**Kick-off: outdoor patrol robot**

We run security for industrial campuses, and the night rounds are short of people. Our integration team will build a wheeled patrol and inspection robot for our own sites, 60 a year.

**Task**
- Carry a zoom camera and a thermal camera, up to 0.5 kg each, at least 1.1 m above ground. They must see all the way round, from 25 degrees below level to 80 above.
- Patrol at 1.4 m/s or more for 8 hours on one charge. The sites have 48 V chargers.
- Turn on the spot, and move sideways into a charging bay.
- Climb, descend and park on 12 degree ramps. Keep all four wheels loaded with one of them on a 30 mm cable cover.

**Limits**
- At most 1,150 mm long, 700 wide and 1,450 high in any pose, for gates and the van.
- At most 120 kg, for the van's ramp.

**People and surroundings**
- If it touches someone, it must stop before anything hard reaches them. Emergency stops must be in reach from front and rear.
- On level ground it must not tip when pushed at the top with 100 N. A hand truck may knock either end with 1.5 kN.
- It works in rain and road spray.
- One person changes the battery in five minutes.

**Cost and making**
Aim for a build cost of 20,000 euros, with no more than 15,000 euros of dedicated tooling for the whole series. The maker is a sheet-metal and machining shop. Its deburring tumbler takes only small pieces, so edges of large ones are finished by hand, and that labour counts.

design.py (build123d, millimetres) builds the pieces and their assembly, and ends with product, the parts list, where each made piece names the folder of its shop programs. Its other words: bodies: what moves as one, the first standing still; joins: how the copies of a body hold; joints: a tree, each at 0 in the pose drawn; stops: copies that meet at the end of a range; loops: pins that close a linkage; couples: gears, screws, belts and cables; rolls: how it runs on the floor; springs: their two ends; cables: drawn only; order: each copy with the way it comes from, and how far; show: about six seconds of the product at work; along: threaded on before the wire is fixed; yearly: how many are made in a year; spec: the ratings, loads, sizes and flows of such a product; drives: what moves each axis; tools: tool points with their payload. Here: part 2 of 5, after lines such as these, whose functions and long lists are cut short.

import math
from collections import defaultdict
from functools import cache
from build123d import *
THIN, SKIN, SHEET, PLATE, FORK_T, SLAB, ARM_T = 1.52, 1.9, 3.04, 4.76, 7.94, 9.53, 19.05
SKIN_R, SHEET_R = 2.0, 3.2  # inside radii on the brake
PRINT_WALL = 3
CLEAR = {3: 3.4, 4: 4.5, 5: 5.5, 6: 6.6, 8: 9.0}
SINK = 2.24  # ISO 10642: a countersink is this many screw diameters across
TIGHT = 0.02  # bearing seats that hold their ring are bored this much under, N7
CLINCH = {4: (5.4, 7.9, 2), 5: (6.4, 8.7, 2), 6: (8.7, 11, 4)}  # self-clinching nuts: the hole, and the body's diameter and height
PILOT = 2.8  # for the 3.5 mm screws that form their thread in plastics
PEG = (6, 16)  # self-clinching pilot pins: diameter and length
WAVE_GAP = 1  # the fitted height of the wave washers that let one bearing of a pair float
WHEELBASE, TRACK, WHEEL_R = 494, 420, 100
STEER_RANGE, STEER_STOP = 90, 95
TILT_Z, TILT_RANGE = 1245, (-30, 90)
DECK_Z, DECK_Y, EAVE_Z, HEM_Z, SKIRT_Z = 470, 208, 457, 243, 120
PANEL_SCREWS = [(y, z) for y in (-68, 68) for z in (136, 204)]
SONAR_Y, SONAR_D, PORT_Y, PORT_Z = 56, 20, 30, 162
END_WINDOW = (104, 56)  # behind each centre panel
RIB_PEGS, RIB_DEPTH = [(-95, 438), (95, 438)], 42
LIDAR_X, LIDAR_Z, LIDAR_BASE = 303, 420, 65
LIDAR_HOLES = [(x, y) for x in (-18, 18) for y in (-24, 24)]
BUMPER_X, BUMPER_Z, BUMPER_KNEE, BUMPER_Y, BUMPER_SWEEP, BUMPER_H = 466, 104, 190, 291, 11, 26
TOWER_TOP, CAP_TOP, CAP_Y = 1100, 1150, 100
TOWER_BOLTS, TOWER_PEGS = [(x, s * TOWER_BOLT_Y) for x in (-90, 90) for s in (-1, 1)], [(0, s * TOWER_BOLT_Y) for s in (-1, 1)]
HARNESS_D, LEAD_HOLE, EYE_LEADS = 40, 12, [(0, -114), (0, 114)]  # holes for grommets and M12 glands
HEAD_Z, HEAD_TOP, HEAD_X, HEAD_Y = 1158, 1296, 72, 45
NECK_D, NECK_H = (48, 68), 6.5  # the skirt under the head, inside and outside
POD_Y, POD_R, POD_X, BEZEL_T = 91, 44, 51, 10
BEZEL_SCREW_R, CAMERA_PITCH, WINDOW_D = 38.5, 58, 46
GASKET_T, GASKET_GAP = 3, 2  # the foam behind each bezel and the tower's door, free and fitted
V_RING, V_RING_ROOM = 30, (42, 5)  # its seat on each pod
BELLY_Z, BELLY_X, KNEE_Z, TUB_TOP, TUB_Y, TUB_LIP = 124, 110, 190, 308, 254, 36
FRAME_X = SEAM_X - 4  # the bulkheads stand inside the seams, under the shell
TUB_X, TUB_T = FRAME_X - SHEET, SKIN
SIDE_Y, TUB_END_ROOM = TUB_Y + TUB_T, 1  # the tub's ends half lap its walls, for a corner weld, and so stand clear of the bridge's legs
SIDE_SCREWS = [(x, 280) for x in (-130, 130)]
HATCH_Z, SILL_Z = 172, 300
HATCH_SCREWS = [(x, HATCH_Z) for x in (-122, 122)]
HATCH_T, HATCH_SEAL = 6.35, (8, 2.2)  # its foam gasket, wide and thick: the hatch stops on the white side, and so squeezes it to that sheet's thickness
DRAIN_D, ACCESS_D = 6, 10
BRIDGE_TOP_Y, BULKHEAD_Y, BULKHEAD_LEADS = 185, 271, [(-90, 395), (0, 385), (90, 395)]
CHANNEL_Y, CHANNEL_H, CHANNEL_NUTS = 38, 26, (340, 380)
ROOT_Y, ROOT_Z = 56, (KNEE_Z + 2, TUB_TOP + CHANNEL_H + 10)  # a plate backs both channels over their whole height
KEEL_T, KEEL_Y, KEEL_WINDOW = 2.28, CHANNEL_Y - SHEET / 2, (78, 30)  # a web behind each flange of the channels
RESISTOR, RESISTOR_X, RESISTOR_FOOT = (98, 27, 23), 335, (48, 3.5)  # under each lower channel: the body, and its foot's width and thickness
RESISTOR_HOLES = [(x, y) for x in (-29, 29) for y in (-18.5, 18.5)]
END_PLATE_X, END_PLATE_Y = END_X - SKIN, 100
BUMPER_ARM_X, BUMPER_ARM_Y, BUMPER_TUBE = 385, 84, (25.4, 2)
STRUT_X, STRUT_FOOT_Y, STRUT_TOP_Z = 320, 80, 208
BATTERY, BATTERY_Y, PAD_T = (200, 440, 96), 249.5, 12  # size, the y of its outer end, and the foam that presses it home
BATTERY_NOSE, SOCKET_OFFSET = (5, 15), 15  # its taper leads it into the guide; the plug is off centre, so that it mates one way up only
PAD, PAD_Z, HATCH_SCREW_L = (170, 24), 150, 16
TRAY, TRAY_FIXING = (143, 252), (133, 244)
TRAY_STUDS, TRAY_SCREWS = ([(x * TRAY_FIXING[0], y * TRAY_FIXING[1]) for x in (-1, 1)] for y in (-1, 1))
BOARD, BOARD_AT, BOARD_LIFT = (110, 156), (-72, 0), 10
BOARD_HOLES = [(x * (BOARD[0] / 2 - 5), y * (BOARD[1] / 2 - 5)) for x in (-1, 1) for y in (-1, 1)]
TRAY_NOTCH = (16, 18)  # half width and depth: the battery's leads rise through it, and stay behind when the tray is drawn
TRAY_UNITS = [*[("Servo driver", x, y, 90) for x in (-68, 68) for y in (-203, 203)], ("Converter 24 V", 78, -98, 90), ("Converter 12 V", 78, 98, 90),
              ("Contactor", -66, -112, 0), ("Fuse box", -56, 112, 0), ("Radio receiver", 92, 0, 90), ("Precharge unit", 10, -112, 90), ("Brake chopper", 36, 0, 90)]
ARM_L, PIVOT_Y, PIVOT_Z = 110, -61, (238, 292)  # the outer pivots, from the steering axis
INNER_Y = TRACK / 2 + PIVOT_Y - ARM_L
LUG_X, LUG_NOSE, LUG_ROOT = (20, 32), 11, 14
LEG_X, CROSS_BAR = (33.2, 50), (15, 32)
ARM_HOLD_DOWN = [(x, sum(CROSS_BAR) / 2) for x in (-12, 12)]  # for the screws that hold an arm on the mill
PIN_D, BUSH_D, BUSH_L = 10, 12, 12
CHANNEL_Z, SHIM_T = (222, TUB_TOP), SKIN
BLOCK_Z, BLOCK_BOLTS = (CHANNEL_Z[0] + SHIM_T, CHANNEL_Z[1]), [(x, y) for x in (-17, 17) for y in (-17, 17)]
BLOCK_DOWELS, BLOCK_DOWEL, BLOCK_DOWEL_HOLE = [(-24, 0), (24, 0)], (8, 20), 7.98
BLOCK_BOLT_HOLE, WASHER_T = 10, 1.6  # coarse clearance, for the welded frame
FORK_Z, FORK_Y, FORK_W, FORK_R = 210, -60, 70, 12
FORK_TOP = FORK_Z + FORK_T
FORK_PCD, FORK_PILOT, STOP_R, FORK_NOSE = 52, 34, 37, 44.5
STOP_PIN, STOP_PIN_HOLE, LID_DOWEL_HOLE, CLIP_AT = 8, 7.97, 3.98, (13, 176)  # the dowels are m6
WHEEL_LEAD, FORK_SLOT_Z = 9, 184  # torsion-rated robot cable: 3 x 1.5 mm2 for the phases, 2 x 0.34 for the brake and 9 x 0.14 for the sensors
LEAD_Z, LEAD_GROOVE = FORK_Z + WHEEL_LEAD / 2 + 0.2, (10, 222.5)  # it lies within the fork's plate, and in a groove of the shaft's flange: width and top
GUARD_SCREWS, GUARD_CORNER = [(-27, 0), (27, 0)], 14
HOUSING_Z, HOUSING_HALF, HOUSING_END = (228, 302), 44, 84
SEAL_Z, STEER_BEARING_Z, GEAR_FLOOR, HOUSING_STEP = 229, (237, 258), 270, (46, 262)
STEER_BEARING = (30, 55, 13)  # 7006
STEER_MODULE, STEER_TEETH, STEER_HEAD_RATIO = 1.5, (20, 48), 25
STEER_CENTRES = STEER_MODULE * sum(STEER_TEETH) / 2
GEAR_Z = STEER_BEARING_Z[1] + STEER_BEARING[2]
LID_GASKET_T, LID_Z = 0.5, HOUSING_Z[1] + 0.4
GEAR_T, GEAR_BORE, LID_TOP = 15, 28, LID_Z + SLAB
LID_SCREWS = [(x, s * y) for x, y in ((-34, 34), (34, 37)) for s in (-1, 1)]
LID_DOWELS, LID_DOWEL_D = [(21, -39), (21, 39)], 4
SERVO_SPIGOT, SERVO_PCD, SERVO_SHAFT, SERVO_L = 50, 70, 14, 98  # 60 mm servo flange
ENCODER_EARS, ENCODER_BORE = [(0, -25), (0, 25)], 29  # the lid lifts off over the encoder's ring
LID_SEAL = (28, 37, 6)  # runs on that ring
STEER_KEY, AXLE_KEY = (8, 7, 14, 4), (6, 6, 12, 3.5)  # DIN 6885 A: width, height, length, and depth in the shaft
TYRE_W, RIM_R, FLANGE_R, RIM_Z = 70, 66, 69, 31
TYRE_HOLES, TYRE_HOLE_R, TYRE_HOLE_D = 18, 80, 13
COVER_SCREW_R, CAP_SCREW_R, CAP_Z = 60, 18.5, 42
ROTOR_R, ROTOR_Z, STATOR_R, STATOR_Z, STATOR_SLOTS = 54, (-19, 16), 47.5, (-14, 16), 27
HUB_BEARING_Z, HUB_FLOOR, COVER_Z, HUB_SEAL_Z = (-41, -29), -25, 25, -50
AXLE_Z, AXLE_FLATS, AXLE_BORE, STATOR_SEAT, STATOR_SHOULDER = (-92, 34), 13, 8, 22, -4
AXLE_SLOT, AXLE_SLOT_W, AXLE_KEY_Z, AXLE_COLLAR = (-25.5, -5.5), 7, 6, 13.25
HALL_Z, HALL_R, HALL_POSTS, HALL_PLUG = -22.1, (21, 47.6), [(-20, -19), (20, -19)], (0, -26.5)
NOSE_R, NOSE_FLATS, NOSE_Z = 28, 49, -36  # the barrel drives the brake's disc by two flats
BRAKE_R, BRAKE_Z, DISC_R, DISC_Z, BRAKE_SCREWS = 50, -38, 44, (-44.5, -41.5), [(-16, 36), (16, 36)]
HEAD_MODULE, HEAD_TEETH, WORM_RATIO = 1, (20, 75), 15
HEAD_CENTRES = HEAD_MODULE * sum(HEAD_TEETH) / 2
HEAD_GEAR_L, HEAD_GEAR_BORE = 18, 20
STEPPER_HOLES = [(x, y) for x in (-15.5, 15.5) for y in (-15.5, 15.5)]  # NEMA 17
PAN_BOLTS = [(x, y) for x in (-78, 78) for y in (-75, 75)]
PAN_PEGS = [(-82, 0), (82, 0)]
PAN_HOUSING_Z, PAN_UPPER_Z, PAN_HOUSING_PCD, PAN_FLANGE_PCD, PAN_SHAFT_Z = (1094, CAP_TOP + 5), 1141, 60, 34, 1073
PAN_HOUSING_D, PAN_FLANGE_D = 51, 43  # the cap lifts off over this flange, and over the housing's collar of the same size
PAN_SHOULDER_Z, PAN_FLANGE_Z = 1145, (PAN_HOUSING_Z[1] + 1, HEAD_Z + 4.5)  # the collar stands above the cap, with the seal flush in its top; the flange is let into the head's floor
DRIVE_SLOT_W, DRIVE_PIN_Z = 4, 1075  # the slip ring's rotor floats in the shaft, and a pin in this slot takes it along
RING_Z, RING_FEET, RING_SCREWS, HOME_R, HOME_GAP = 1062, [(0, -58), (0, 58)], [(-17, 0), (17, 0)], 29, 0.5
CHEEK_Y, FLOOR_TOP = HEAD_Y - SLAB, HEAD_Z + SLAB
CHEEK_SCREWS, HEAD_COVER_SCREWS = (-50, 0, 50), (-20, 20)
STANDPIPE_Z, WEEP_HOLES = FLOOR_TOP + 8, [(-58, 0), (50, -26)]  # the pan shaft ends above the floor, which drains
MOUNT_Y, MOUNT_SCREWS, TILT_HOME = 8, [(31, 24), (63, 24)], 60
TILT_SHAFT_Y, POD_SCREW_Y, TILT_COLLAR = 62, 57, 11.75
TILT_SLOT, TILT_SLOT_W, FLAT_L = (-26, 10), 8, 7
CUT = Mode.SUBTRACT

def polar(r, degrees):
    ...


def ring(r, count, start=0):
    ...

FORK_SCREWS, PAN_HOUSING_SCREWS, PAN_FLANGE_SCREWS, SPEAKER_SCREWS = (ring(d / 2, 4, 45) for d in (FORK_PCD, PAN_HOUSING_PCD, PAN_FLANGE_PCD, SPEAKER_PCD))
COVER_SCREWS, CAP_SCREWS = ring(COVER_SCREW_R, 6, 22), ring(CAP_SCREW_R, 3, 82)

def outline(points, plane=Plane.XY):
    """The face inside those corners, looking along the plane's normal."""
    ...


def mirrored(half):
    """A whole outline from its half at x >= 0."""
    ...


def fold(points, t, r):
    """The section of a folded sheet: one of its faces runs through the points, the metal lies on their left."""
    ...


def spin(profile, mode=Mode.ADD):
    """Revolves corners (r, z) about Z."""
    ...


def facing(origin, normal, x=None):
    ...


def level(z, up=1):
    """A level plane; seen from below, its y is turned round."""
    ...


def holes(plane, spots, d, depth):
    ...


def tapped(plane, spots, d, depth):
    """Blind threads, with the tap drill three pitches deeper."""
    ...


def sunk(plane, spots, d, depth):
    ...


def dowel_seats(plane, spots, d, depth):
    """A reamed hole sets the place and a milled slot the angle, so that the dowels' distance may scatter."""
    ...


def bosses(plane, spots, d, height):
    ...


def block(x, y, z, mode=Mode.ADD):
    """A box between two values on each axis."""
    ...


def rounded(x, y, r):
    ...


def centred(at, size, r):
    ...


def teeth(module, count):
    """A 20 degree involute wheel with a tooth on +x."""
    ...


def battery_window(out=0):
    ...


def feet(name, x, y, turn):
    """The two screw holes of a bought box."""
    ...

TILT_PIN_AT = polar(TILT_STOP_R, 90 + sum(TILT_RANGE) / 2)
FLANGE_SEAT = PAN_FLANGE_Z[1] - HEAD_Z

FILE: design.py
def make_head_floor():
    """Its skirt hangs over the pan housing's collar, and keeps the rain off the seal."""
    x = HEAD_X - SKIN
    with BuildPart() as p:
        block((-x, x), (-CHEEK_Y, CHEEK_Y), (0, SLAB))
        bosses(level(-NECK_H), [(0, 0)], NECK_D[1], NECK_H)
        spin([(0, -NECK_H), (NECK_D[0] / 2, -NECK_H), (NECK_D[0] / 2, FLANGE_SEAT), (11.4, FLANGE_SEAT), (11, FLANGE_SEAT + 0.4), (11, SLAB), (0, SLAB)], CUT)
        holes(level(SLAB), PAN_FLANGE_SCREWS, CLEAR[4], SLAB)
        holes(level(SLAB), MOUNT_SCREWS, 4, SLAB)
        holes(level(SLAB), WEEP_HOLES, 3, SLAB)
        for s in (-1, 1):
            tapped(facing((0, s * CHEEK_Y, SLAB / 2), (0, s, 0)), [(u, 0) for u in CHEEK_SCREWS], 3, 7.5)
            tapped(facing((s * x, 0, SLAB / 2), (s, 0, 0)), [(u, 0) for u in HEAD_COVER_SCREWS], 3, 5)
    return p.part


POD_MOUTH = POD_X - BEZEL_T - GASKET_GAP
BEZEL_SCREWS = ring(BEZEL_SCREW_R, 3)
POD_NECK = facing((HEAD_Y + 1 - POD_Y, 0, 0), (1, 0, 0))


def make_camera_pod():
    """z toward the lens, x away from the head."""
    neck, (room_d, room_depth) = POD_NECK, V_RING_ROOM
    with BuildPart() as p:
        spin([(0, -POD_X), (POD_R, -POD_X, 4), (POD_R, POD_MOUTH), (0, POD_MOUTH)])
        bosses(neck, [(0, 0)], 58, 16)
        holes(level(POD_MOUTH), [(0, 0)], 2 * (POD_R - PRINT_WALL), POD_MOUTH + POD_X - PRINT_WALL)
        bosses(neck, [(0, 0)], 32, TILT_SHAFT_Y - HEAD_Y)
        bosses(neck, [(0, 0)], room_d + 6, room_depth + 2)
        block((HEAD_Y + 3 - POD_Y, TILT_SHAFT_Y + 1 - POD_Y), (-6, 6), (0, 16))
        bosses(level(POD_MOUTH - 14), BEZEL_SCREWS, 10.5, 14)
        bosses(level(POD_MOUTH), BEZEL_SCREWS, 5.8, GASKET_GAP)  # the bezel stops on these
        holes(level(POD_MOUTH + GASKET_GAP), BEZEL_SCREWS, PILOT, 11)
        holes(neck.offset(TILT_SHAFT_Y - HEAD_Y), [(0, 0)], 20.2, TILT_SHAFT_Y - HEAD_Y)
        holes(level(16), [(POD_SCREW_Y - POD_Y, 0)], CLEAR[4], 10)
        add(neck * sleeve(V_RING, room_d, 0, room_depth), mode=CUT)
    return p.part


def make_bezel_gasket():
    with BuildPart() as p:
        add(sleeve(2 * POD_R - 8, 2 * POD_R, 0, GASKET_T))
        bosses(level(0), BEZEL_SCREWS, 10.8, GASKET_T)
        holes(level(GASKET_T), BEZEL_SCREWS, 6, GASKET_T)
    return p.part


BEZEL = [(20, 0), (POD_R - 1, 0), (POD_R, 1), (POD_R, BEZEL_T - 2), (POD_R - 2, BEZEL_T), (WINDOW_D / 2 + 1.6, BEZEL_T), (WINDOW_D / 2 + 0.1, BEZEL_T - 1.5), (WINDOW_D / 2 + 0.1, BEZEL_T - 4), (20, BEZEL_T - 4)]
CAMERA_SCREWS = ring(CAMERA_PITCH / 2, 2, 90)


def make_lens_bezel():
    with BuildPart() as p:
        spin(BEZEL)
        holes(level(BEZEL_T), BEZEL_SCREWS, 3.8, BEZEL_T)
        holes(level(BEZEL_T), BEZEL_SCREWS, 7, BEZEL_T - 4)
        tapped(level(0, -1), CAMERA_SCREWS, 3, 6)
    return p.part


# ======== Frame
TUB = [(BELLY_X, BELLY_Z), (TUB_X, KNEE_Z), (TUB_X, TUB_TOP)]
TUB_END_FLANK = [(x - TUB_END_ROOM, z, 3) for x, z in TUB[1:]]
CHANNEL_DOWELS = [(WHEELBASE / 2 + x, y) for x, y in BLOCK_DOWELS]
BRIDGE_TOP, CHANNEL_END = DECK_Z - SKIN, END_PLATE_X - SHEET
BATTERY_Z, BATTERY_END = BELLY_Z + TUB_T, BATTERY_Y - BATTERY[1]
SOCKET_Z, SOCKET_SCREWS, SOCKET_FLANGE = BATTERY_Z + BATTERY[2] / 2 + SOCKET_OFFSET, (-32, 32), 6  # the flange is the battery's stop
GUIDE_X, GUIDE_TOP = BATTERY[0] / 2 + 1 + THIN, BATTERY_Z + BATTERY[2] + 1 + THIN
DUCT_X, RESISTOR_SCREWS = 418, [(RESISTOR_X + x, y) for x, y in RESISTOR_HOLES]
ARM_TOP = BUMPER_Z + BUMPER_TUBE[0] / 2
STRUT_SLOPE = (CHANNEL_Y - STRUT_FOOT_Y, STRUT_TOP_Z - ARM_TOP)


def make_tub():
    half = [*TUB, (TUB_X - TUB_LIP, TUB_TOP)]
    with BuildPart() as p:
        extrude(outline(fold([(-x, z) for x, z in half[::-1]] + half, TUB_T, 2.4), Plane.XZ), TUB_Y, both=True)
        holes(level(TUB_TOP), TRAY_STUDS + TRAY_SCREWS, CLINCH[5][0], TUB_T)
        holes(level(BATTERY_Z), [(60, -235)], DRAIN_D, TUB_T)  # a drain at each end
        extrude(outline(centred((0, TUB_Y), (DRAIN_D, 2 * DRAIN_D), 2), level(BELLY_Z)), TUB_T, mode=CUT)
    return p.part


def make_keel_web():
    """Stands across the tub astride the battery, welded to both walls and lips, and ties the front channels to the rear ones."""
    x, lip = TUB_X - TUB_T, TUB_TOP - TUB_T
    gate_x, gate_z = GUIDE_X + 5, GUIDE_TOP + 5
    half = [(gate_x, gate_z, 12), (gate_x, ROOT_Z[0] + 12, 8), (x - 12, ROOT_Z[0], 8), (x, ROOT_Z[0]), (x, lip, 4), (TUB_X - TUB_LIP, lip), (TUB_X - TUB_LIP - 12, SILL_Z, 12)]
    with BuildPart() as p:
        extrude(outline(mirrored(half)), KEEL_T / 2, both=True)
        for s in (-1, 1):
            extrude(outline(centred((s * (KEEL_WINDOW[0] / 2 + 10), (gate_z + SILL_Z) / 2), KEEL_WINDOW, 12)), KEEL_T, both=True, mode=CUT)
    return p.part


def make_tub_end():
    """Frames the battery's way in, and is the seat of the hatch's gasket all round."""
    with BuildPart() as p:
        extrude(outline(mirrored([(BELLY_X + 3, BELLY_Z - 7, 3), *TUB_END_FLANK])), TUB_T)
        extrude(outline(battery_window()), TUB_T, mode=CUT)
        extrude(outline(rounded((TUB_LIP - TUB_X, TUB_X - TUB_LIP), (SILL_Z, TUB_TOP + 10), 4)), TUB_T, mode=CUT)  # lets the tray slide out
        holes(level(TUB_T), SIDE_SCREWS + HATCH_SCREWS, CLINCH[5][0], TUB_T)
    return p.part


def make_closed_tub_end():
    """Shuts the battery bay on the left; two plugged holes let a driver reach the socket's screws."""
    with BuildPart() as p:
        extrude(outline(mirrored([(*TUB[0], 3), *TUB_END_FLANK])), TUB_T)
        holes(level(TUB_T), SIDE_SCREWS, CLINCH[5][0], TUB_T)
        holes(level(TUB_T), [(u, SOCKET_Z) for u in SOCKET_SCREWS], ACCESS_D, TUB_T)
    return p.part


def make_bridge():
    """Spans the electronics and carries the tower; its legs shut the bay against the wheels' spray."""
    x, low, shoulder = FRAME_X, SILL_Z + 1, BRIDGE_TOP - 8
    leg = Plane.YZ.offset(-x)
    half = [(ROOT_Y + 0.1, ROOT_Z[1] + 0.1, 8), (ROOT_Y + 0.1, low, 2), (BULKHEAD_Y, low, 3), (BULKHEAD_Y, EAVE_Z - 4, 3), (DECK_Y + 25, shoulder), (BRIDGE_TOP_Y, shoulder, 1), (BRIDGE_TOP_Y, DECK_Z)]
    with BuildPart() as p:
        extrude(outline(fold([(x, low), (x, BRIDGE_TOP), (-x, BRIDGE_TOP), (-x, low)], SHEET, SHEET_R), Plane.XZ), BULKHEAD_Y, both=True)
        extrude(outline(mirrored(half), leg), 2 * x, mode=Mode.INTERSECT)
        holes(leg.offset(2 * x), BULKHEAD_LEADS, HARNESS_D, 2 * x)
        holes(leg.offset(2 * x), RIB_PEGS, PEG[0], 2 * x)
        holes(level(BRIDGE_TOP), TOWER_BOLTS, 10.5, SHEET)
        holes(level(BRIDGE_TOP), TOWER_PEGS, PEG[0], SHEET)
        holes(level(BRIDGE_TOP), [(0, 0)], HARNESS_D, SHEET)
        for s in (-1, 1):
            extrude(outline(centred((0, s * 92), (110, 100), 20), level(BRIDGE_TOP)), -SHEET, mode=CUT)
    return p.part


def make_root_plate():
    """Lies on the tub's wall, over the keel webs' edges, and is let into the bridge's leg; welded all round and in its window. Both channels butt on it."""
    with BuildPart() as p:
        extrude(outline(rounded((-ROOT_Y, ROOT_Y), ROOT_Z, 8)), SHEET)
        extrude(outline(rounded((-22, 22), (238, 290), 12)), SHEET, mode=CUT)
    return p.part


def make_channel():
    y = CHANNEL_Y
    with BuildPart() as p:
        extrude(outline(fold([(-y, CHANNEL_H), (-y, 0), (y, 0), (y, CHANNEL_H)], SHEET, SHEET_R), Plane.YZ.offset(FRAME_X)), CHANNEL_END - FRAME_X)
        holes(level(SHEET), [(WHEELBASE / 2 + x, y) for x, y in BLOCK_BOLTS], BLOCK_BOLT_HOLE, SHEET)
        dowel_seats(level(SHEET), CHANNEL_DOWELS, BLOCK_DOWEL[0], SHEET)
        holes(level(SHEET), [(x, 0) for x in CHANNEL_NUTS] + RESISTOR_SCREWS, CLINCH[4][0], SHEET)
        holes(level(SHEET), [(DUCT_X, 0)], HARNESS_D, SHEET)
    return p.part


def make_end_plate():
    with BuildPart() as p:
        extrude(outline(mirrored([(END_PLATE_Y, ARM_TOP, 2), (END_PLATE_Y, 240, 20), (CHANNEL_Y + 14, TUB_TOP + CHANNEL_H + 4, 8)])), SHEET)
        extrude(outline(centred((0, PORT_Z), END_WINDOW, 8)), SHEET, mode=CUT)
        holes(level(SHEET), PANEL_SCREWS, 4, SHEET)
        holes(level(SHEET), [(0, 265)], 44, SHEET)
    return p.part


def make_bumper_strut():
    """Leans from a bumper arm to the lower channel, and takes a knock past the end plate: y runs up its slope."""
    length = math.hypot(*STRUT_SLOPE)
    with BuildPart() as p:
        extrude(outline([(BUMPER_ARM_X + 4, 0), (CHANNEL_END, 0), (CHANNEL_END, length), (STRUT_X, length), (STRUT_X, length - 12, 10)]), SHEET / 2, both=True)
    return p.part


def make_bumper_arm():
    side, wall = BUMPER_TUBE
    with BuildPart() as p:
        extrude(outline(centred((0, 0), (side, side), 2 * wall), Plane.YZ), BUMPER_X - BUMPER_ARM_X)
        extrude(outline(centred((0, 0), (side - 2 * wall, side - 2 * wall), wall), Plane.YZ), BUMPER_X, mode=CUT)
    return p.part


def make_battery_guide():
    x, top, end = GUIDE_X, GUIDE_TOP, BATTERY_END - SOCKET_FLANGE - THIN
    with BuildPart() as p:
        extrude(outline(fold([(x, BATTERY_Z), (x, top), (-x, top), (-x, BATTERY_Z)], THIN, SKIN_R), Plane.XZ.offset(-BATTERY_END - 5)), BATTERY_END + 5 - BATTERY_Y)
        extrude(outline(fold([(BATTERY_END + 10, top), (end, top), (end, BATTERY_Z)], THIN, SKIN_R), Plane.YZ), x - 12, both=True)
        stop = Plane.XZ.offset(-end)
        for y in (-75, 135):
            extrude(outline(centred((0, y), (150, 180), 20), level(top)), -THIN, mode=CUT)
            extrude(outline(centred((y, (BATTERY_Z + top) / 2), (180, 50), 20), Plane.YZ), x, both=True, mode=CUT)
        extrude(outline(centred((0, SOCKET_Z), (45, 21), 2), stop), -THIN, mode=CUT)
        holes(stop, [(u, SOCKET_Z) for u in SOCKET_SCREWS], CLEAR[3], THIN)
    return p.part


def make_battery_hatch():
    with BuildPart() as p:
        extrude(outline(mirrored([(BELLY_X + 3, BELLY_Z - 7, 4), (131, HATCH_Z - 14, 10), (131, HATCH_Z + 14, 10), (117, 238, 8)])), HATCH_T)
        holes(level(HATCH_T), HATCH_SCREWS, CLEAR[5], HATCH_T)
    return p.part


def make_hatch_gasket():
    with BuildPart() as p:
        extrude(outline(battery_window(HATCH_SEAL[0])), HATCH_SEAL[1])
        extrude(outline(battery_window(0.5)), HATCH_SEAL[1], mode=CUT)
    return p.part


def make_hatch_pad():
    """Soft polyurethane foam, 15 kPa at a third of squeeze: it keeps the battery on its socket with 60 N."""
    with BuildPart() as p:
        extrude(outline(centred((0, 0), PAD, 8)), PAD_T)
    return p.part


def make_electronics_tray():
    """With the battery out, the near and middle plugs are pulled through the door; the far corners' leads let it come out 200, where their plugs are reached."""
    with BuildPart() as p:
        extrude(outline(rounded((-TRAY[0], TRAY[0]), (-TRAY[1], TRAY[1]), 6)), SHEET)
        holes(level(SHEET), TRAY_SCREWS, CLEAR[5], SHEET)
        for x, y in TRAY_STUDS:
            extrude(outline(rounded((x - 3.8, x + 3.8), (y - 20, y + 4.5), 3.5)), SHEET, mode=CUT)
        holes(level(SHEET), [spot for unit in TRAY_UNITS for spot in feet(*unit)], CLINCH[4][0], SHEET)
        holes(level(SHEET), [(BOARD_AT[0] + x, BOARD_AT[1] + y) for x, y in BOARD_HOLES], 4.2, SHEET)
        extrude(outline(centred((0, -TRAY[1]), [2 * half for half in TRAY_NOTCH], 6)), SHEET, mode=CUT)
    return p.part


def make_lidar_bracket():
    foot, back = TUB_TOP + SHEET, LIDAR_X - 30
    with BuildPart() as p:
        extrude(outline(fold([(LIDAR_X + 28, LIDAR_Z), (back, LIDAR_Z), (back, foot), (CHANNEL_NUTS[1] + 10, foot)], SHEET, SHEET_R), Plane.XZ), 30, both=True)
        for s in (-1, 1):  # narrow in the channel, to leave the cables room
            block((back - 1, CHANNEL_NUTS[1] + 11), (s * 20, s * 31), (foot - 1, LIDAR_Z - 30), CUT)
        holes(level(LIDAR_Z), [(LIDAR_X + x, y) for x, y in LIDAR_HOLES], CLEAR[3], SHEET)
        holes(level(foot + SHEET), [(x, 0) for x in CHANNEL_NUTS], CLEAR[4], SHEET)
    return p.part


def make_chassis_board():
    with BuildPart() as p:
        extrude(outline(centred((0, 0), BOARD, 3)), 1.6)
        holes(level(1.6), BOARD_HOLES, 3.2, 1.6)
    return p.part


# ======== Suspension
def pin_holes(spots):
    holes(Plane.YZ.offset(LUG_X[1]), spots, PIN_D, 2 * LUG_X[1])


LUG = [(LUG_X[0], LUG_ROOT - INNER_Y, 8), (LUG_X[0], -INNER_Y - LUG_NOSE, 1), (LUG_X[1], -INNER_Y - LUG_NOSE, 3)]
AXLE_BLOCK = mirrored([*LUG, *[(x, -y, r) for x, y, r in LUG[::-1]]])


def make_axle_block():
    """Carries the inner pivots of both corners of an axle."""
    with BuildPart() as p:
        extrude(outline(AXLE_BLOCK, level(BLOCK_Z[0])), BLOCK_Z[1] - BLOCK_Z[0])
        pin_holes([(s * INNER_Y, z) for s in (-1, 1) for z in PIVOT_Z])
        tapped(level(BLOCK_Z[1]), BLOCK_BOLTS, 8, 20)
        tapped(level(BLOCK_Z[0], -1), BLOCK_BOLTS, 8, 20)
        holes(level(BLOCK_Z[1]), BLOCK_DOWELS, BLOCK_DOWEL_HOLE, BLOCK_DOWEL[1] - 2)
        holes(level(BLOCK_Z[1]), BLOCK_DOWELS, 7.8, BLOCK_DOWEL[1])
    return p.part


def make_block_shim():
    """Fills the gap under the block once that is pinned to the upper channel; cut from 0.9 to 3 thick, and picked to suit the welded frame."""
    with BuildPart() as p:
        extrude(outline(centred((0, 0), (2 * LUG_X[1], 2 * (INNER_Y - LUG_ROOT) + 2), 3)), SHIM_T)
        holes(level(SHIM_T), BLOCK_BOLTS, BLOCK_BOLT_HOLE, SHIM_T)
    return p.part


ARM_END = ARM_T / 2
ARM = mirrored([(LEG_X[0], CROSS_BAR[0], 5), (LEG_X[0], -ARM_END, 1), (LEG_X[1], -ARM_END, 2), (LEG_X[1], ARM_L + ARM_END, 2), (LEG_X[0], ARM_L + ARM_END, 1), (LEG_X[0], CROSS_BAR[1], 10)])


def make_suspension_arm():
    """Two legs and a cross bar; the damper passes between the long ends. The legs' faces are milled, for the bushes' flanges, the pin's head and its clip."""
    with BuildPart() as p:
        extrude(outline(ARM), ARM_T / 2, both=True)
        holes(level(ARM_T / 2), ARM_HOLD_DOWN, CLEAR[6], ARM_T)
        holes(Plane.YZ.offset(LEG_X[1]), [(0, 0), (ARM_L, 0)], BUSH_D, 2 * LEG_X[1])
    return p.part


PIN_GRIP, PIN_R = 2 * LEG_X[1] + 0.4, PIN_D / 2 - 0.025
PIVOT_PIN = [(0, -3), (7, -3), (7.5, -2.5), (7.5, 0), (PIN_R, 0), (PIN_R, PIN_GRIP), (4, PIN_GRIP), (4, PIN_GRIP + 1.1), (PIN_R, PIN_GRIP + 1.1), (PIN_R, PIN_GRIP + 3.2), (PIN_R - 0.8, PIN_GRIP + 4), (0, PIN_GRIP + 4)]  # groove to DIN 6799


def make_pivot_pin():
    with BuildPart() as p:
        spin(PIVOT_PIN)
    return p.part


# ======== Steering
GEAR_POCKET_R, PINION_POCKET_R = STEER_MODULE * (STEER_TEETH[1] / 2 + 1) + 2, 20


def housing_plan(hand):
    h, nose = HOUSING_HALF, PIVOT_Y - LUG_NOSE
    corners = [(-h, -h, 3), (-LUG_X[1], -h, 8), (-LUG_X[1], nose, 3), (-LUG_X[0], nose, 1), (-LUG_X[0], -h, 8), (LUG_X[0], -h, 8), (LUG_X[0], nose, 1), (LUG_X[1], nose, 3), (LUG_X[1], -h, 8),
               (HOUSING_STEP[0] + 4, -h, 20), (HOUSING_END, -34, 8), (HOUSING_END, 34, 8), (HOUSING_STEP[0] + 4, h, 20), (-h, h, 10)]
    return [(hand * x, y, r) for x, y, r in corners]


STOP_ARC, STOP_SLOT = [polar(STOP_R, 90 + a) for a in (0.8 - STEER_STOP, 0, STEER_STOP - 0.8)], (STOP_PIN + 1, 7)  # the slot's width and depth


def steering_housing(hand):
    """hand: the side, along x, on which the motor stands."""
    low, top = HOUSING_Z
    seat, (lower, upper) = (STEER_BEARING[1] - TIGHT) / 2, STEER_BEARING_Z
    with BuildPart() as p:
        extrude(outline(housing_plan(hand), level(low)), top - low)
        block((hand * HOUSING_STEP[0], hand * (HOUSING_END + 1)), (-60, 60), (low, HOUSING_STEP[1]), CUT)
        spin([(0, low), (seat + 0.5, low), (seat, low + 0.5), (seat, lower + STEER_BEARING[2]), (seat - 3, lower + STEER_BEARING[2]), (seat - 3, upper), (seat, upper),
              (seat, GEAR_FLOOR - 0.5), (seat + 0.5, GEAR_FLOOR), (GEAR_POCKET_R, GEAR_FLOOR), (GEAR_POCKET_R, top), (0, top)], CUT)
        holes(level(top), [(hand * STEER_CENTRES, 0)], 2 * PINION_POCKET_R, top - GEAR_FLOOR)
        with BuildSketch(level(low)):
            SlotArc(Edge.make_three_point_arc(*STOP_ARC), STOP_SLOT[0])
        extrude(amount=STOP_SLOT[1], mode=CUT)
        pin_holes([(PIVOT_Y, z) for z in PIVOT_Z])
        tapped(level(top), [(hand * x, y) for x, y in LID_SCREWS], 5, 12.5)
        holes(level(top), [(hand * x, y) for x, y in LID_DOWELS], LID_DOWEL_HOLE, 7)
        holes(level(top), [(hand * x, y) for x, y in LID_DOWELS], 3.8, 9)
    return p.part

def make_steering_housing_a():
    return steering_housing(1)


def make_steering_housing_b():
    return steering_housing(-1)


SERVO_HOLES = ring(SERVO_PCD / 2, 4, 45)


def lid_plan():
    half = [(-HOUSING_HALF, -HOUSING_HALF, 10), (HOUSING_STEP[0] + 4, -HOUSING_HALF, 20), (HOUSING_END, -34, 8)]
    return [*half, *[(x, -y, r) for x, y, r in half[::-1]]]


def make_lid_gasket():
    top = level(LID_GASKET_T)
    with BuildPart() as p:
        extrude(outline(lid_plan()), LID_GASKET_T)
        holes(top, [(0, 0)], 2 * GEAR_POCKET_R, LID_GASKET_T)
        holes(top, [(STEER_CENTRES, 0)], 2 * PINION_POCKET_R, LID_GASKET_T)
        holes(top, LID_SCREWS, CLEAR[5], LID_GASKET_T)
        holes(top, LID_DOWELS, 4.2, LID_GASKET_T)
    return p.part


def make_steering_lid():
    """The servo's flange is bedded on it in sealant, which also fills the dowel's slot."""
    seat, depth = LID_SEAL[1] / 2, LID_SEAL[2]
    with BuildPart() as p:
        extrude(outline(lid_plan()), SLAB)
        holes(level(SLAB), [(0, 0)], ENCODER_BORE, SLAB)
        spin([(0, 0), (seat + 0.5, 0), (seat, 0.5), (seat, depth), (0, depth)], CUT)
        holes(level(SLAB), [(STEER_CENTRES, 0)], SERVO_SPIGOT, SLAB)
        holes(level(SLAB), LID_SCREWS, CLEAR[5], SLAB)
        dowel_seats(level(SLAB), LID_DOWELS, LID_DOWEL_D, SLAB)
        holes(level(SLAB), ENCODER_EARS, 3, SLAB)
        sunk(level(0, -1), [(STEER_CENTRES + x, y) for x, y in SERVO_HOLES], 5, SLAB)
    return p.part


SHAFT_FLANGE_Z, NUT_Z, SHAFT_TOP = HOUSING_Z[0] - 2, GEAR_Z + GEAR_T, LID_TOP + 11
GEAR_SEAT, FUNNEL_Z = GEAR_BORE / 2 - 0.02, (221.5, 229)
STEERING_SHAFT = [(15.5, FORK_TOP - 2), (FORK_PILOT / 2 - 0.5, FORK_TOP - 2), (FORK_PILOT / 2 - 0.1, FORK_TOP - 1.6), (FORK_PILOT / 2 - 0.1, FORK_TOP), (31.5, FORK_TOP), (32, FORK_TOP + 0.5),
                  (32, SHAFT_FLANGE_Z - 0.5), (31.5, SHAFT_FLANGE_Z), (17.5, SHAFT_FLANGE_Z), (17.5, STEER_BEARING_Z[0] - 1), (17, STEER_BEARING_Z[0]), (15, STEER_BEARING_Z[0]),
                  (15, GEAR_Z - 1), (14.5, GEAR_Z - 0.5), (GEAR_SEAT, GEAR_Z - 0.5), (GEAR_SEAT, NUT_Z - 1.5), (GEAR_BORE / 2 - 0.5, NUT_Z - 1),
                  (11.3, NUT_Z - 1), (11.3, NUT_Z + 2), (12.5, NUT_Z + 2), (12.5, NUT_Z + 9), (11, NUT_Z + 10.5),  # relief and M25 x 1.5 for a KMK5 locknut
                  (11, SHAFT_TOP - 0.5), (10.5, SHAFT_TOP), (9, SHAFT_TOP), (8, SHAFT_TOP - 1), (8, FUNNEL_Z[1]), (15.5, FUNNEL_Z[0])]
STEER_KEY_Z = GEAR_Z + GEAR_T / 2


def keyway(key, radius, z):
    """A closed seat for a parallel key, on +x."""
    width, _, length, depth = key
    with BuildSketch(Plane((radius - depth, 0, z), (0, 0, 1), (1, 0, 0))) as seat:
        SlotOverall(length, width)
    extrude(seat.sketch, depth + 1, mode=CUT)


def make_steering_shaft():
    with BuildPart() as p:
        spin(STEERING_SHAFT)
        holes(level(SHAFT_FLANGE_Z), FORK_SCREWS, 6, SHAFT_FLANGE_Z - FORK_TOP)
        keyway(STEER_KEY, GEAR_BORE / 2, STEER_KEY_Z)
        block((-LEAD_GROOVE[0] / 2, LEAD_GROOVE[0] / 2), (-40, 0), (FORK_Z, LEAD_GROOVE[1]), CUT)
    return p.part


def tip_r(module, count):
    return module * (count / 2 + 1)


def bore(d, length):
    """The corners of a bore with its lead-ins, from the far end back."""
    return [(d / 2 + 0.4, length), (d / 2, length - 0.4), (d / 2, 0.4), (d / 2 + 0.4, 0)]


STEER_TIP = [tip_r(STEER_MODULE, n) for n in STEER_TEETH]
STEERING_GEAR = [(19, 0), (19, 2), (STEER_TIP[1], 2), (STEER_TIP[1], GEAR_T), *bore(GEAR_BORE, GEAR_T)]
PINION_FACE, PINION_L, STEER_SCREW_Z = 15, 25, 20
STEERING_PINION = [(STEER_TIP[0], 0), (STEER_TIP[0], PINION_FACE), (12.5, PINION_FACE), (12.5, PINION_L - 0.5), (12, PINION_L), *bore(SERVO_SHAFT, PINION_L)]
GEAR_KEYWAY, PINION_KEYWAY = (STEER_KEY[0], GEAR_BORE / 2 + 3.3), (5, SERVO_SHAFT / 2 + 2.3)  # width and reach, DIN 6885


def gear(profile, module, count, face, keyed=None, set_screw=None, screw_d=4):
    with BuildPart() as p:
        spin(profile)
        extrude(Pos(0, 0, face[0]) * (Face(Wire.make_circle(tip_r(module, count) + 1)) - teeth(module, count)), face[1] - face[0], dir=(0, 0, 1), mode=CUT)
        if keyed:
            block((0, keyed[1]), (-keyed[0] / 2, keyed[0] / 2), (0, 30), CUT)
        if set_screw:
            holes(facing((0, 20, set_screw), (0, 1, 0)), [(0, 0)], screw_d, 20)
    return p.part


def make_steering_gear():
    return gear(STEERING_GEAR, STEER_MODULE, STEER_TEETH[1], (2, GEAR_T), GEAR_KEYWAY)


def make_steering_pinion():
    return gear(STEERING_PINION, STEER_MODULE, STEER_TEETH[0], (0, PINION_FACE), PINION_KEYWAY, STEER_SCREW_Z)


def make_fork():
    """One leg, inboard of the wheel; the wheel's leads lie in the slot through its bend."""
    w, leg = FORK_W / 2, Plane.XZ.offset(FORK_T - FORK_Y)
    with BuildPart() as p:
        extrude(outline(fold([(60, FORK_TOP), (FORK_Y - FORK_T, FORK_TOP), (FORK_Y - FORK_T, 60)], FORK_T, FORK_R), Plane.YZ), w, both=True)
        extrude(outline(mirrored([(w, FORK_Y - 20), (w, 26, 14), (9, FORK_NOSE, 10)])), FORK_TOP, mode=Mode.INTERSECT)
        extrude(outline(mirrored([(22, WHEEL_R - 22, 16), (w, 165, 40), (w, FORK_TOP + 1)]), leg), -120, mode=Mode.INTERSECT)
        holes(level(FORK_TOP), [(0, 0)], FORK_PILOT, FORK_T)
        extrude(outline(rounded((-6, 6), (FORK_SLOT_Z, FORK_TOP + 10), 5), leg), FORK_Y - FORK_T, mode=CUT)
        with BuildSketch(leg):
            with Locations((0, WHEEL_R)):
                Circle(8.15)
                Rectangle(AXLE_FLATS + 0.2, 20, mode=Mode.INTERSECT)
        extrude(amount=-FORK_T, mode=CUT)
        sunk(level(FORK_Z, -1), FORK_SCREWS, 6, FORK_T)
        holes(level(FORK_TOP), [(0, STOP_R)], STOP_PIN_HOLE, FORK_T)
        holes(facing((0, FORK_NOSE, FORK_Z + FORK_T / 2), (0, 1, 0)), [(0, 0)], 4, FORK_NOSE - STOP_R)
        holes(leg, [CLIP_AT], 4, FORK_T)
        holes(level(FORK_TOP), GUARD_SCREWS, 4, FORK_T)
        holes(leg, [(x, WHEEL_R + z) for x, z in BRAKE_SCREWS], CLEAR[5], FORK_T)
    return p.part


def make_lead_guard():
    """Shuts the fork's slot and pilot hole from the tyre's side, so that the wheel's lead lies on steel and nothing that the tread carries round can strike it."""
    line = [(FORK_PILOT / 2 + 3, FORK_Z), (FORK_Y + GUARD_CORNER, FORK_Z), (FORK_Y, FORK_Z - GUARD_CORNER), (FORK_Y, FORK_SLOT_Z - 4)]
    ear = GUARD_SCREWS[1][0] + 6
    with BuildPart() as p:
        extrude(outline(fold(line, THIN, SKIN_R), Plane.YZ), ear, both=True)
        extrude(outline(mirrored([(12, FORK_Y - 5), (12, -20, 6), (ear, -6, 5), (ear, 6, 5), (12, FORK_PILOT / 2 + 3, 5)])), FORK_TOP, mode=Mode.INTERSECT)
        holes(level(FORK_Z), GUARD_SCREWS, CLEAR[4], THIN)
    return p.part


# ======== Wheel
SIDEWALL = [(RIM_R, RIM_Z), (FLANGE_R + 0.3, RIM_Z), (FLANGE_R + 0.3, TYRE_W / 2 - 1.5), (89, TYRE_W / 2 - 1.5), (90, TYRE_W / 2), (WHEEL_R - 1.5, TYRE_W / 2, 7)]


def make_tyre():
    with BuildPart() as p:
        spin([*[(c[0], -c[1], *c[2:]) for c in SIDEWALL], (WHEEL_R, -10, 150), (WHEEL_R, 10, 150), *SIDEWALL[::-1]])
        holes(level(TYRE_W / 2), ring(TYRE_HOLE_R, TYRE_HOLES, 6), TYRE_HOLE_D, TYRE_W)
    return p.part


HUB_SEAT, COVER_SEAT = (42 - TIGHT) / 2, (32 - TIGHT) / 2  # of a 6004 and a 6002, N7: their outer rings turn under the load, and go in with retaining compound so that a hot hub keeps them
BORE_CLIP_R, BORE_CLIP_Z = 22.25, (HUB_BEARING_Z[1], HUB_BEARING_Z[1] + 1.85)  # groove to DIN 472: with the shoulder it holds the 6004's outer ring both ways
HUB_BARREL = [(18, HUB_SEAL_Z), (NOSE_R - 1, HUB_SEAL_Z), (NOSE_R, HUB_SEAL_Z + 1), (NOSE_R, -TYRE_W / 2), (FLANGE_R - 0.5, -TYRE_W / 2), (FLANGE_R, 0.5 - TYRE_W / 2), (FLANGE_R, -RIM_Z), (RIM_R - 0.05, -RIM_Z), (RIM_R - 0.05, RIM_Z - 1), (RIM_R - 1, RIM_Z),
              (ROTOR_R + 0.6, RIM_Z), (ROTOR_R, RIM_Z - 1.2), (ROTOR_R, ROTOR_Z[0]), (ROTOR_R - 3, ROTOR_Z[0]), (ROTOR_R - 3, HUB_FLOOR),
              (21.5, HUB_FLOOR), (HUB_SEAT, HUB_FLOOR - 0.5), (HUB_SEAT, BORE_CLIP_Z[1]), (BORE_CLIP_R, BORE_CLIP_Z[1]), (BORE_CLIP_R, BORE_CLIP_Z[0]), (HUB_SEAT, BORE_CLIP_Z[0]),
              (HUB_SEAT, HUB_BEARING_Z[0]), (17.5, HUB_BEARING_Z[0]), (17.5, HUB_SEAL_Z + 0.5)]  # and the seat of a 20 x 35 seal
O_RING_R, O_RING_Z = ROTOR_R - 1.25, COVER_Z + 2.5
HUB_COVER = [(16.5, COVER_Z), (ROTOR_R - 0.55, COVER_Z), (ROTOR_R - 0.03, COVER_Z + 0.5), (ROTOR_R - 0.03, O_RING_Z - 1), (O_RING_R, O_RING_Z - 1), (O_RING_R, O_RING_Z + 1), (ROTOR_R - 0.03, O_RING_Z + 1),
             (ROTOR_R - 0.03, RIM_Z), (FLANGE_R, RIM_Z), (FLANGE_R, TYRE_W / 2 - 0.5), (FLANGE_R - 0.5, TYRE_W / 2), (46, TYRE_W / 2), (43, CAP_Z, 4), (13.4, CAP_Z), (13, CAP_Z - 0.4),
             (13, AXLE_Z[1]), (COVER_SEAT, AXLE_Z[1]), (COVER_SEAT, COVER_Z + 0.5)]
CAP_RING_R, CAP_GROOVE = 12, (-2.2, -0.6)
DISH_D, DISH_Z = 14, 5.5  # the hollow in its crown
HUB_CAP = [(3.05, -3), (12.6, -3), (12.95, -2.6), (12.95, CAP_GROOVE[0]), (CAP_RING_R, CAP_GROOVE[0]), (CAP_RING_R, CAP_GROOVE[1]), (12.95, CAP_GROOVE[1]), (12.95, 0),
           (24, 0), (24, 4, 1.5), (12, 4), (10, 8, 2), (DISH_D / 2, 8), (DISH_D / 2, DISH_Z), (0, DISH_Z), (0, 0), (3.05, 0)]


def make_hub_barrel():
    with BuildPart() as p:
        spin(HUB_BARREL)
        for s in (-1, 1):
            block((s * NOSE_FLATS / 2, s * (NOSE_R + 1)), (-NOSE_R, NOSE_R), (HUB_SEAL_Z, NOSE_Z), CUT)
        tapped(level(RIM_Z), COVER_SCREWS, 4, 10)
    return p.part


def make_hub_cover():
    with BuildPart() as p:
        spin(HUB_COVER)
        holes(level(TYRE_W / 2), COVER_SCREWS, CLEAR[4], TYRE_W / 2 - RIM_Z)
        tapped(level(CAP_Z), CAP_SCREWS, 3, 5)
    return p.part


def make_hub_cap():
    with BuildPart() as p:
        spin(HUB_CAP)
        holes(level(4), CAP_SCREWS, CLEAR[3], 4)
    return p.part


CIRCLIP_R, CIRCLIP_Z = 10.5, (STATOR_Z[1], STATOR_Z[1] + 1.3)  # groove to DIN 471
AXLE_CLIP_R, AXLE_CLIP_Z = 9.5, (HUB_BEARING_Z[0] - 1.3, HUB_BEARING_Z[0])  # groove to DIN 471: with the collar it holds the 6004's inner ring both ways
AXLE_SEATS = (9.99, 7.49)  # g6: the inner rings' load stands still, so they slide on; the 6002's floats against a wave washer
AXLE = [(AXLE_BORE / 2 + 0.5, AXLE_Z[0]), (7, AXLE_Z[0]), (8, AXLE_Z[0] + 1), (8, FORK_Y), (9.5, FORK_Y), (AXLE_SEATS[0], FORK_Y + 1),  # M16 x 1.5
        (AXLE_SEATS[0], AXLE_CLIP_Z[0]), (AXLE_CLIP_R, AXLE_CLIP_Z[0]), (AXLE_CLIP_R, AXLE_CLIP_Z[1]), (AXLE_SEATS[0], AXLE_CLIP_Z[1]), (AXLE_SEATS[0], HUB_BEARING_Z[1]), (AXLE_COLLAR, HUB_BEARING_Z[1]), (AXLE_COLLAR, STATOR_SHOULDER),
        (STATOR_SEAT / 2, STATOR_SHOULDER), (STATOR_SEAT / 2, CIRCLIP_Z[0]), (CIRCLIP_R, CIRCLIP_Z[0]), (CIRCLIP_R, CIRCLIP_Z[1]), (STATOR_SEAT / 2, CIRCLIP_Z[1]), (STATOR_SEAT / 2, CIRCLIP_Z[1] + 2),
        (10, CIRCLIP_Z[1] + 4), (10, COVER_Z - WAVE_GAP), (AXLE_SEATS[1], COVER_Z - WAVE_GAP), (AXLE_SEATS[1], AXLE_Z[1] - 0.5), (7, AXLE_Z[1]), (AXLE_BORE / 2, AXLE_Z[1]), (AXLE_BORE / 2, AXLE_Z[0] + 0.5)]


def make_axle():
    """Fixed and hollow: loose cores run from the socket on its end through bore and slot. Its long seat enters the 6004 before the stator meets the magnets"""
    with BuildPart() as p:
        spin(AXLE)
        for s in (-1, 1):
            block((s * AXLE_FLATS / 2, s * 9), (-9, 9), (AXLE_Z[0], FORK_Y), CUT)
        keyway(AXLE_KEY, STATOR_SEAT / 2, AXLE_KEY_Z)
        with BuildSketch(Plane((0, 0, sum(AXLE_SLOT) / 2), (0, 0, 1), (-1, 0, 0))):
            SlotOverall(AXLE_SLOT[1] - AXLE_SLOT[0], AXLE_SLOT_W)
        extrude(amount=15, mode=CUT)
    return p.part


def make_hall_board():
    """A sector behind the stator; its three sensors face the magnets' ends"""
    with BuildPart() as p:
        with BuildSketch():
            Circle(HALL_R[1])
            Circle(HALL_R[0], mode=CUT)
            add(outline([(-60, -10), (-60, -60), (60, -60), (60, -10)]), mode=Mode.INTERSECT)
        extrude(amount=1.6)
        holes(level(1.6), HALL_POSTS, 3.2, 1.6)
    return p.part


# ======== Pan and tilt drives
HEAD_TIP = [tip_r(HEAD_MODULE, n) for n in HEAD_TEETH]
HEAD_GEAR_FACE, HEAD_PINION_FACE, HEAD_PINION_L = (9, HEAD_GEAR_L - 1), 8, 17
HEAD_GEAR = [(14, 0), (16, 1.5), (16, HEAD_GEAR_FACE[0]), (HEAD_TIP[1], HEAD_GEAR_FACE[0]), (HEAD_TIP[1], HEAD_GEAR_FACE[1]), (TILT_COLLAR, HEAD_GEAR_FACE[1]), (TILT_COLLAR, HEAD_GEAR_L), *bore(HEAD_GEAR_BORE, HEAD_GEAR_L)]
HEAD_PINION = [(8, 0), (8.5, 0.5), (8.5, HEAD_PINION_FACE), (HEAD_TIP[0], HEAD_PINION_FACE), (HEAD_TIP[0], HEAD_PINION_L), *bore(8, HEAD_PINION_L)]
GEAR_SCREW_Z, PINION_SCREW_Z, FLAT_R = 4.5, 4, HEAD_GEAR_BORE / 2 - 1
PAN_PLATE_TOP, PAN_LEAD_HOLE = TOWER_TOP + SHEET, (-40, -45)


def make_head_gear():
    with BuildPart() as p:
        add(gear(HEAD_GEAR, HEAD_MODULE, HEAD_TEETH[1], HEAD_GEAR_FACE, set_screw=GEAR_SCREW_Z, screw_d=5))
        holes(level(HEAD_GEAR_L), [(0, -HOME_R)], 6, HEAD_GEAR_L)  # the home sensor looks for this hole
        holes(level(HEAD_GEAR_L), [TILT_PIN_AT], LID_DOWEL_HOLE, HEAD_GEAR_L)  # for the tilt's stop pin
    return p.part


def make_head_pinion():
    return gear(HEAD_PINION, HEAD_MODULE, HEAD_TEETH[0], (HEAD_PINION_FACE, HEAD_PINION_L), set_screw=PINION_SCREW_Z)


def make_pan_plate():
    with BuildPart() as p:
        extrude(outline(centred((0, 0), (180, 172), 10), level(TOWER_TOP)), SHEET)
        face = level(PAN_PLATE_TOP)
        holes(face, [(0, 0)], PAN_HOUSING_D + 0.3, SHEET)
        holes(face, PAN_HOUSING_SCREWS, CLEAR[4], SHEET)
        holes(face, [(HEAD_CENTRES, 0)], 22.2, SHEET)
        sunk(level(TOWER_TOP, -1), [(HEAD_CENTRES + x, y) for x, y in STEPPER_HOLES], 3, SHEET)
        holes(face, RING_FEET, CLINCH[4][0], SHEET)
        holes(face, PAN_BOLTS, CLEAR[6], SHEET)
        holes(face, PAN_PEGS, PEG[0] + 0.4, SHEET)
        holes(face, [PAN_LEAD_HOLE], LEAD_HOLE, SHEET)
    return p.part


PAN_SEAT, PAN_LAND_R = (37 - TIGHT) / 2, 14  # the land that the seal runs on is hardened and ground
PAN_HOUSING = [(19, PAN_HOUSING_Z[0]), (34.5, PAN_HOUSING_Z[0]), (35, PAN_HOUSING_Z[0] + 0.5), (35, TOWER_TOP), (PAN_HOUSING_D / 2, TOWER_TOP), (PAN_HOUSING_D / 2, PAN_SHOULDER_Z - 0.5), (PAN_HOUSING_D / 2 - 0.5, PAN_SHOULDER_Z),
               (PAN_FLANGE_D / 2, PAN_SHOULDER_Z), (PAN_FLANGE_D / 2, PAN_HOUSING_Z[1] - 1), (PAN_FLANGE_D / 2 - 1, PAN_HOUSING_Z[1]),
               (19, PAN_HOUSING_Z[1]), (PAN_SEAT, PAN_HOUSING_Z[1] - 0.5), (PAN_SEAT, PAN_UPPER_Z), (16.5, PAN_UPPER_Z), (16.5, PAN_HOUSING_Z[0] + 7), (PAN_SEAT, PAN_HOUSING_Z[0] + 7), (PAN_SEAT, PAN_HOUSING_Z[0] + 0.5)]  # seats of two 6805
PAN_SHAFT = [(6.5, PAN_SHAFT_Z), (9.5, PAN_SHAFT_Z), (9.98, PAN_SHAFT_Z + 0.5), (9.98, PAN_HOUSING_Z[0] + 0.3), (12, PAN_HOUSING_Z[0] + 0.3), (12.5, PAN_HOUSING_Z[0] + 0.8), (12.5, PAN_UPPER_Z + 7), (13.5, PAN_UPPER_Z + 7),
             (PAN_LAND_R, PAN_UPPER_Z + 7.8), (PAN_LAND_R, PAN_FLANGE_Z[0]), (PAN_FLANGE_D / 2 - 0.5, PAN_FLANGE_Z[0]), (PAN_FLANGE_D / 2, PAN_FLANGE_Z[0] + 0.5), (PAN_FLANGE_D / 2, PAN_FLANGE_Z[1]),
             (10.97, PAN_FLANGE_Z[1]), (10.97, STANDPIPE_Z - 0.5), (10.5, STANDPIPE_Z), (7, STANDPIPE_Z), (6, STANDPIPE_Z - 1), (6, PAN_SHAFT_Z + 0.5)]
PAN_FLAT_Z = PAN_HOUSING_Z[0] - GEAR_SCREW_Z
DRIVE_SLOT = (PAN_SHAFT_Z - 4, DRIVE_PIN_Z + 1)  # its two centres


def make_pan_housing():
    with BuildPart() as p:
        spin(PAN_HOUSING)
        holes(level(TOWER_TOP), PAN_HOUSING_SCREWS, 4, TOWER_TOP - PAN_HOUSING_Z[0])
    return p.part


def make_pan_shaft():
    with BuildPart() as p:
        spin(PAN_SHAFT)
        holes(level(PAN_FLANGE_Z[1]), PAN_FLANGE_SCREWS, 4, PAN_FLANGE_Z[1] - PAN_FLANGE_Z[0])
        block((-8, 8), (FLAT_R, 11), (PAN_FLAT_Z - FLAT_L / 2, PAN_FLAT_Z + FLAT_L / 2), CUT)
        with BuildSketch(Plane((0, 0, sum(DRIVE_SLOT) / 2), (0, 0, 1), (0, 1, 0))):
            SlotCenterToCenter(DRIVE_SLOT[1] - DRIVE_SLOT[0], DRIVE_SLOT_W)
        extrude(amount=11, mode=CUT)
    return p.part


def make_ring_bracket():
    """Holds the slip ring and the home sensor under the pan gear."""
    half = [(45, RING_Z), (45, TOWER_TOP - SHEET), (67, TOWER_TOP - SHEET)]
    with BuildPart() as p:
        extrude(outline(fold([(-y, z) for y, z in half[::-1]] + half, SHEET, SHEET_R), Plane.YZ), 23, both=True)
        holes(level(TOWER_TOP), RING_FEET, CLEAR[4], SHEET)
        floor = level(RING_Z + SHEET)
        holes(floor, [(0, 0)], 19, SHEET)
        holes(floor, RING_SCREWS, 3, SHEET)
        holes(floor, [(0, HOME_R)], 4, SHEET)
    return p.part


TILT_HOME_AT = (polar(HOME_R, TILT_HOME)[0], TILT_Z + polar(HOME_R, TILT_HOME)[1])


def make_tilt_mount():
    face = Plane.XZ.offset(-MOUNT_Y)
    shape = [(25, FLOOR_TOP - 1), (69, FLOOR_TOP - 1), (69, TILT_Z + 34, 4), (7, TILT_Z + 34, 4), (7, TILT_Z + 17, 4), (25, TILT_Z + 17, 4)]
    with BuildPart() as p:
        extrude(outline(fold([(MOUNT_Y, TILT_Z + 40), (MOUNT_Y, FLOOR_TOP), (33, FLOOR_TOP)], SHEET, SHEET_R), Plane.YZ), 70)
        extrude(outline(shape, face), -30, mode=Mode.INTERSECT)
        holes(face, [(HEAD_CENTRES, TILT_Z)], 22.2, SHEET)
        holes(face, [(HEAD_CENTRES + x, TILT_Z + z) for x, z in STEPPER_HOLES], CLEAR[3], SHEET)
        holes(face, [TILT_HOME_AT], 4, SHEET)
        holes(level(FLOOR_TOP + SHEET), MOUNT_SCREWS, CLEAR[4], SHEET)
    return p.part


TILT_GEAR_Y = CHEEK_Y - HEAD_GEAR_L
TILT_SHAFT = [(5.5, -TILT_SHAFT_Y), (9.5, -TILT_SHAFT_Y), (10, 0.5 - TILT_SHAFT_Y), (10, WAVE_GAP - CHEEK_Y), (TILT_COLLAR, WAVE_GAP - CHEEK_Y), (TILT_COLLAR, TILT_GEAR_Y), (10, TILT_GEAR_Y), (10, TILT_SHAFT_Y - 0.5), (9.5, TILT_SHAFT_Y),
              (5.5, TILT_SHAFT_Y), (5, TILT_SHAFT_Y - 0.5), (5, 0.5 - TILT_SHAFT_Y)]


def make_tilt_shaft():
    """Hollow, with a slot for the cameras' leads; x toward the lenses."""
    with BuildPart() as p:
        spin(TILT_SHAFT)
        holes(Plane.YZ.offset(10), [(0, s * POD_SCREW_Y) for s in (-1, 1)], 4, 10)
        block((-8, 8), (FLAT_R, 11), (TILT_GEAR_Y + GEAR_SCREW_Z - FLAT_L / 2, TILT_GEAR_Y + GEAR_SCREW_Z + FLAT_L / 2), CUT)
        with BuildSketch(Plane((0, 0, sum(TILT_SLOT) / 2), (0, 0, 1), (0, 1, 0))):
            SlotOverall(TILT_SLOT[1] - TILT_SLOT[0], TILT_SLOT_W)
        extrude(amount=12, mode=CUT)
    return p.part


# ======== Bought parts, drawn to their outside sizes
KEY_AF = {"ISO4762": {3: 2.5, 4: 3, 5: 4, 6: 5, 8: 6}, "ISO7380": {3: 2, 4: 2.5, 5: 3}, "ISO10642": {3: 2, 4: 2.5, 5: 3, 6: 4}, "ISO4026": {4: 2, 5: 2.5}}
CAP_HEAD = {3: 5.5, 4: 7, 5: 8.5, 6: 10, 8: 13}


def turned(profile):
    with BuildPart() as p:
        spin(profile)
    return p.part


def sleeve(d, outside, z0, z1):
    return turned([(d / 2, z0), (outside / 2, z0), (outside / 2, z1), (d / 2, z1)])


def screw(standard, d, length):
    r, lead = d / 2, min(0.12 * d, 0.6)
    head = {"ISO4762": lambda h=CAP_HEAD.get(d, 0) / 2: [(r, 0), (h, 0), (h, 0.9 * d), (0.9 * h, d)], "ISO7380": lambda: [(r, 0), (0.95 * d, 0), (0.95 * d, 0.08 * d), (0.8 * d, 0.32 * d), (0.39 * d, 0.55 * d)],
            "ISO10642": lambda: [(r, (1 - SINK) * r), (SINK * r, 0)], "ISO4026": lambda: [(r, 0)]}[standard]()
    with BuildPart() as p:
        spin([(0, -length), (r - lead, -length), (r, lead - length), *head, (0, head[-1][1])])
        with BuildSketch(level(head[-1][1])):
            RegularPolygon(KEY_AF[standard][d] / 2, 6, major_radius=False)
        extrude(amount=-(0.55 if standard in ("ISO4762", "ISO4026") else 0.4) * d, mode=CUT)
    return p.part


def tapping_screw(d, length):
    with BuildPart() as p:
        spin([(0, -length), (0.1 * d, -length), (d / 2, 0.8 * d - length), (d / 2, 0), (3.3, 0), (3.3, 1.6), (2.2, 2.9), (0, 2.9)])
        for size in ((3.6, 0.8), (0.8, 3.6)):
            extrude(outline(centred((0, 0), size, 0), level(2.9)), -1.8, mode=CUT)
    return p.part


def hex_nut(d, flats, height):
    with BuildPart() as p:
        with BuildSketch():
            RegularPolygon(flats / 2, 6, major_radius=False)
        extrude(amount=height)
        spin([(d / 2, 0), (flats / 2, 0), (0.6 * flats, 0.08 * flats), (0.6 * flats, height - 0.08 * flats), (flats / 2, height), (d / 2, height)], Mode.INTERSECT)
    return p.part


def bearing(size, outer):
    """The row of balls is a ridge on the inner ring, which runs in the outer ring's groove."""
    d, outside, width = size
    split_d = d + 0.32 * (outside - d)
    race, seat, edge, half = (split_d / 2 + 0.3, outside / 2, -0.3, 1.05) if outer else (split_d / 2, d / 2, 0.3, 1)
    balls = [(race + dr, width / 2 + s * half) for dr, s in ((0, 1), (1.5, 1), (1.5, -1), (0, -1))]
    return turned([(race, 0), (seat + edge, 0), (seat, 0.3), (seat, width - 0.3), (seat + edge, width), (race, width), *balls])


def lip_seal(d, outside, width):
    r, o = d / 2, outside / 2
    return turned([(r + 1, 0), (o, 0), (o, width), (o - 1.5, width), (o - 1.5, 1.5), (r + 2, 1.5), (r + 2, width - 2), (r, width - 2), (r, width - 3)])


def make_e_clip():
    with BuildPart() as p:
        add(sleeve(8, 16, 0, 1))
        block((0, 9), (-3.3, 3.3), (0, 1), CUT)
    return p.part


def circlip(groove_r, width, lug, t, gap):
    """width, lug: from the groove's floor outward on a shaft, or (negative) inward in a bore."""
    with BuildPart() as p:
        add(sleeve(*sorted((2 * groove_r, 2 * (groove_r + lug))), 0, t))
        block((0, 30), (-gap / 2 - abs(lug), gap / 2 + abs(lug)), (0, t), Mode.INTERSECT)
        add(sleeve(*sorted((2 * groove_r, 2 * (groove_r + width))), 0, t))
        block((0, 30), (-gap / 2, gap / 2), (0, t), CUT)
        eye = (gap + abs(lug)) / 2
        holes(level(t), [(math.sqrt((groove_r + lug / 2) ** 2 - eye**2), s * eye) for s in (-1, 1)], 2, t)
    return p.part


def parallel_key(key):
    with BuildPart() as p:
        with BuildSketch(Plane((0, 0, 0), (0, 0, 1), (1, 0, 0))):
            SlotOverall(key[2], key[0])
        extrude(amount=key[1])
    return p.part


def clinch_nut(d):
    shank, body, height = CLINCH[d]
    return turned([(d / 2, -0.9), (shank / 2, -0.9), (shank / 2, 0), (body / 2, 0), (body / 2, height), (d / 2, height)])


def make_axle_nut():
    with BuildPart() as p:
        add(hex_nut(16, 24, 14.8))
        spin([(8, 14.8), (11.3, 14.8), (11.3, 18), (9.6, 19.6), (8, 19.6)])
    return p.part
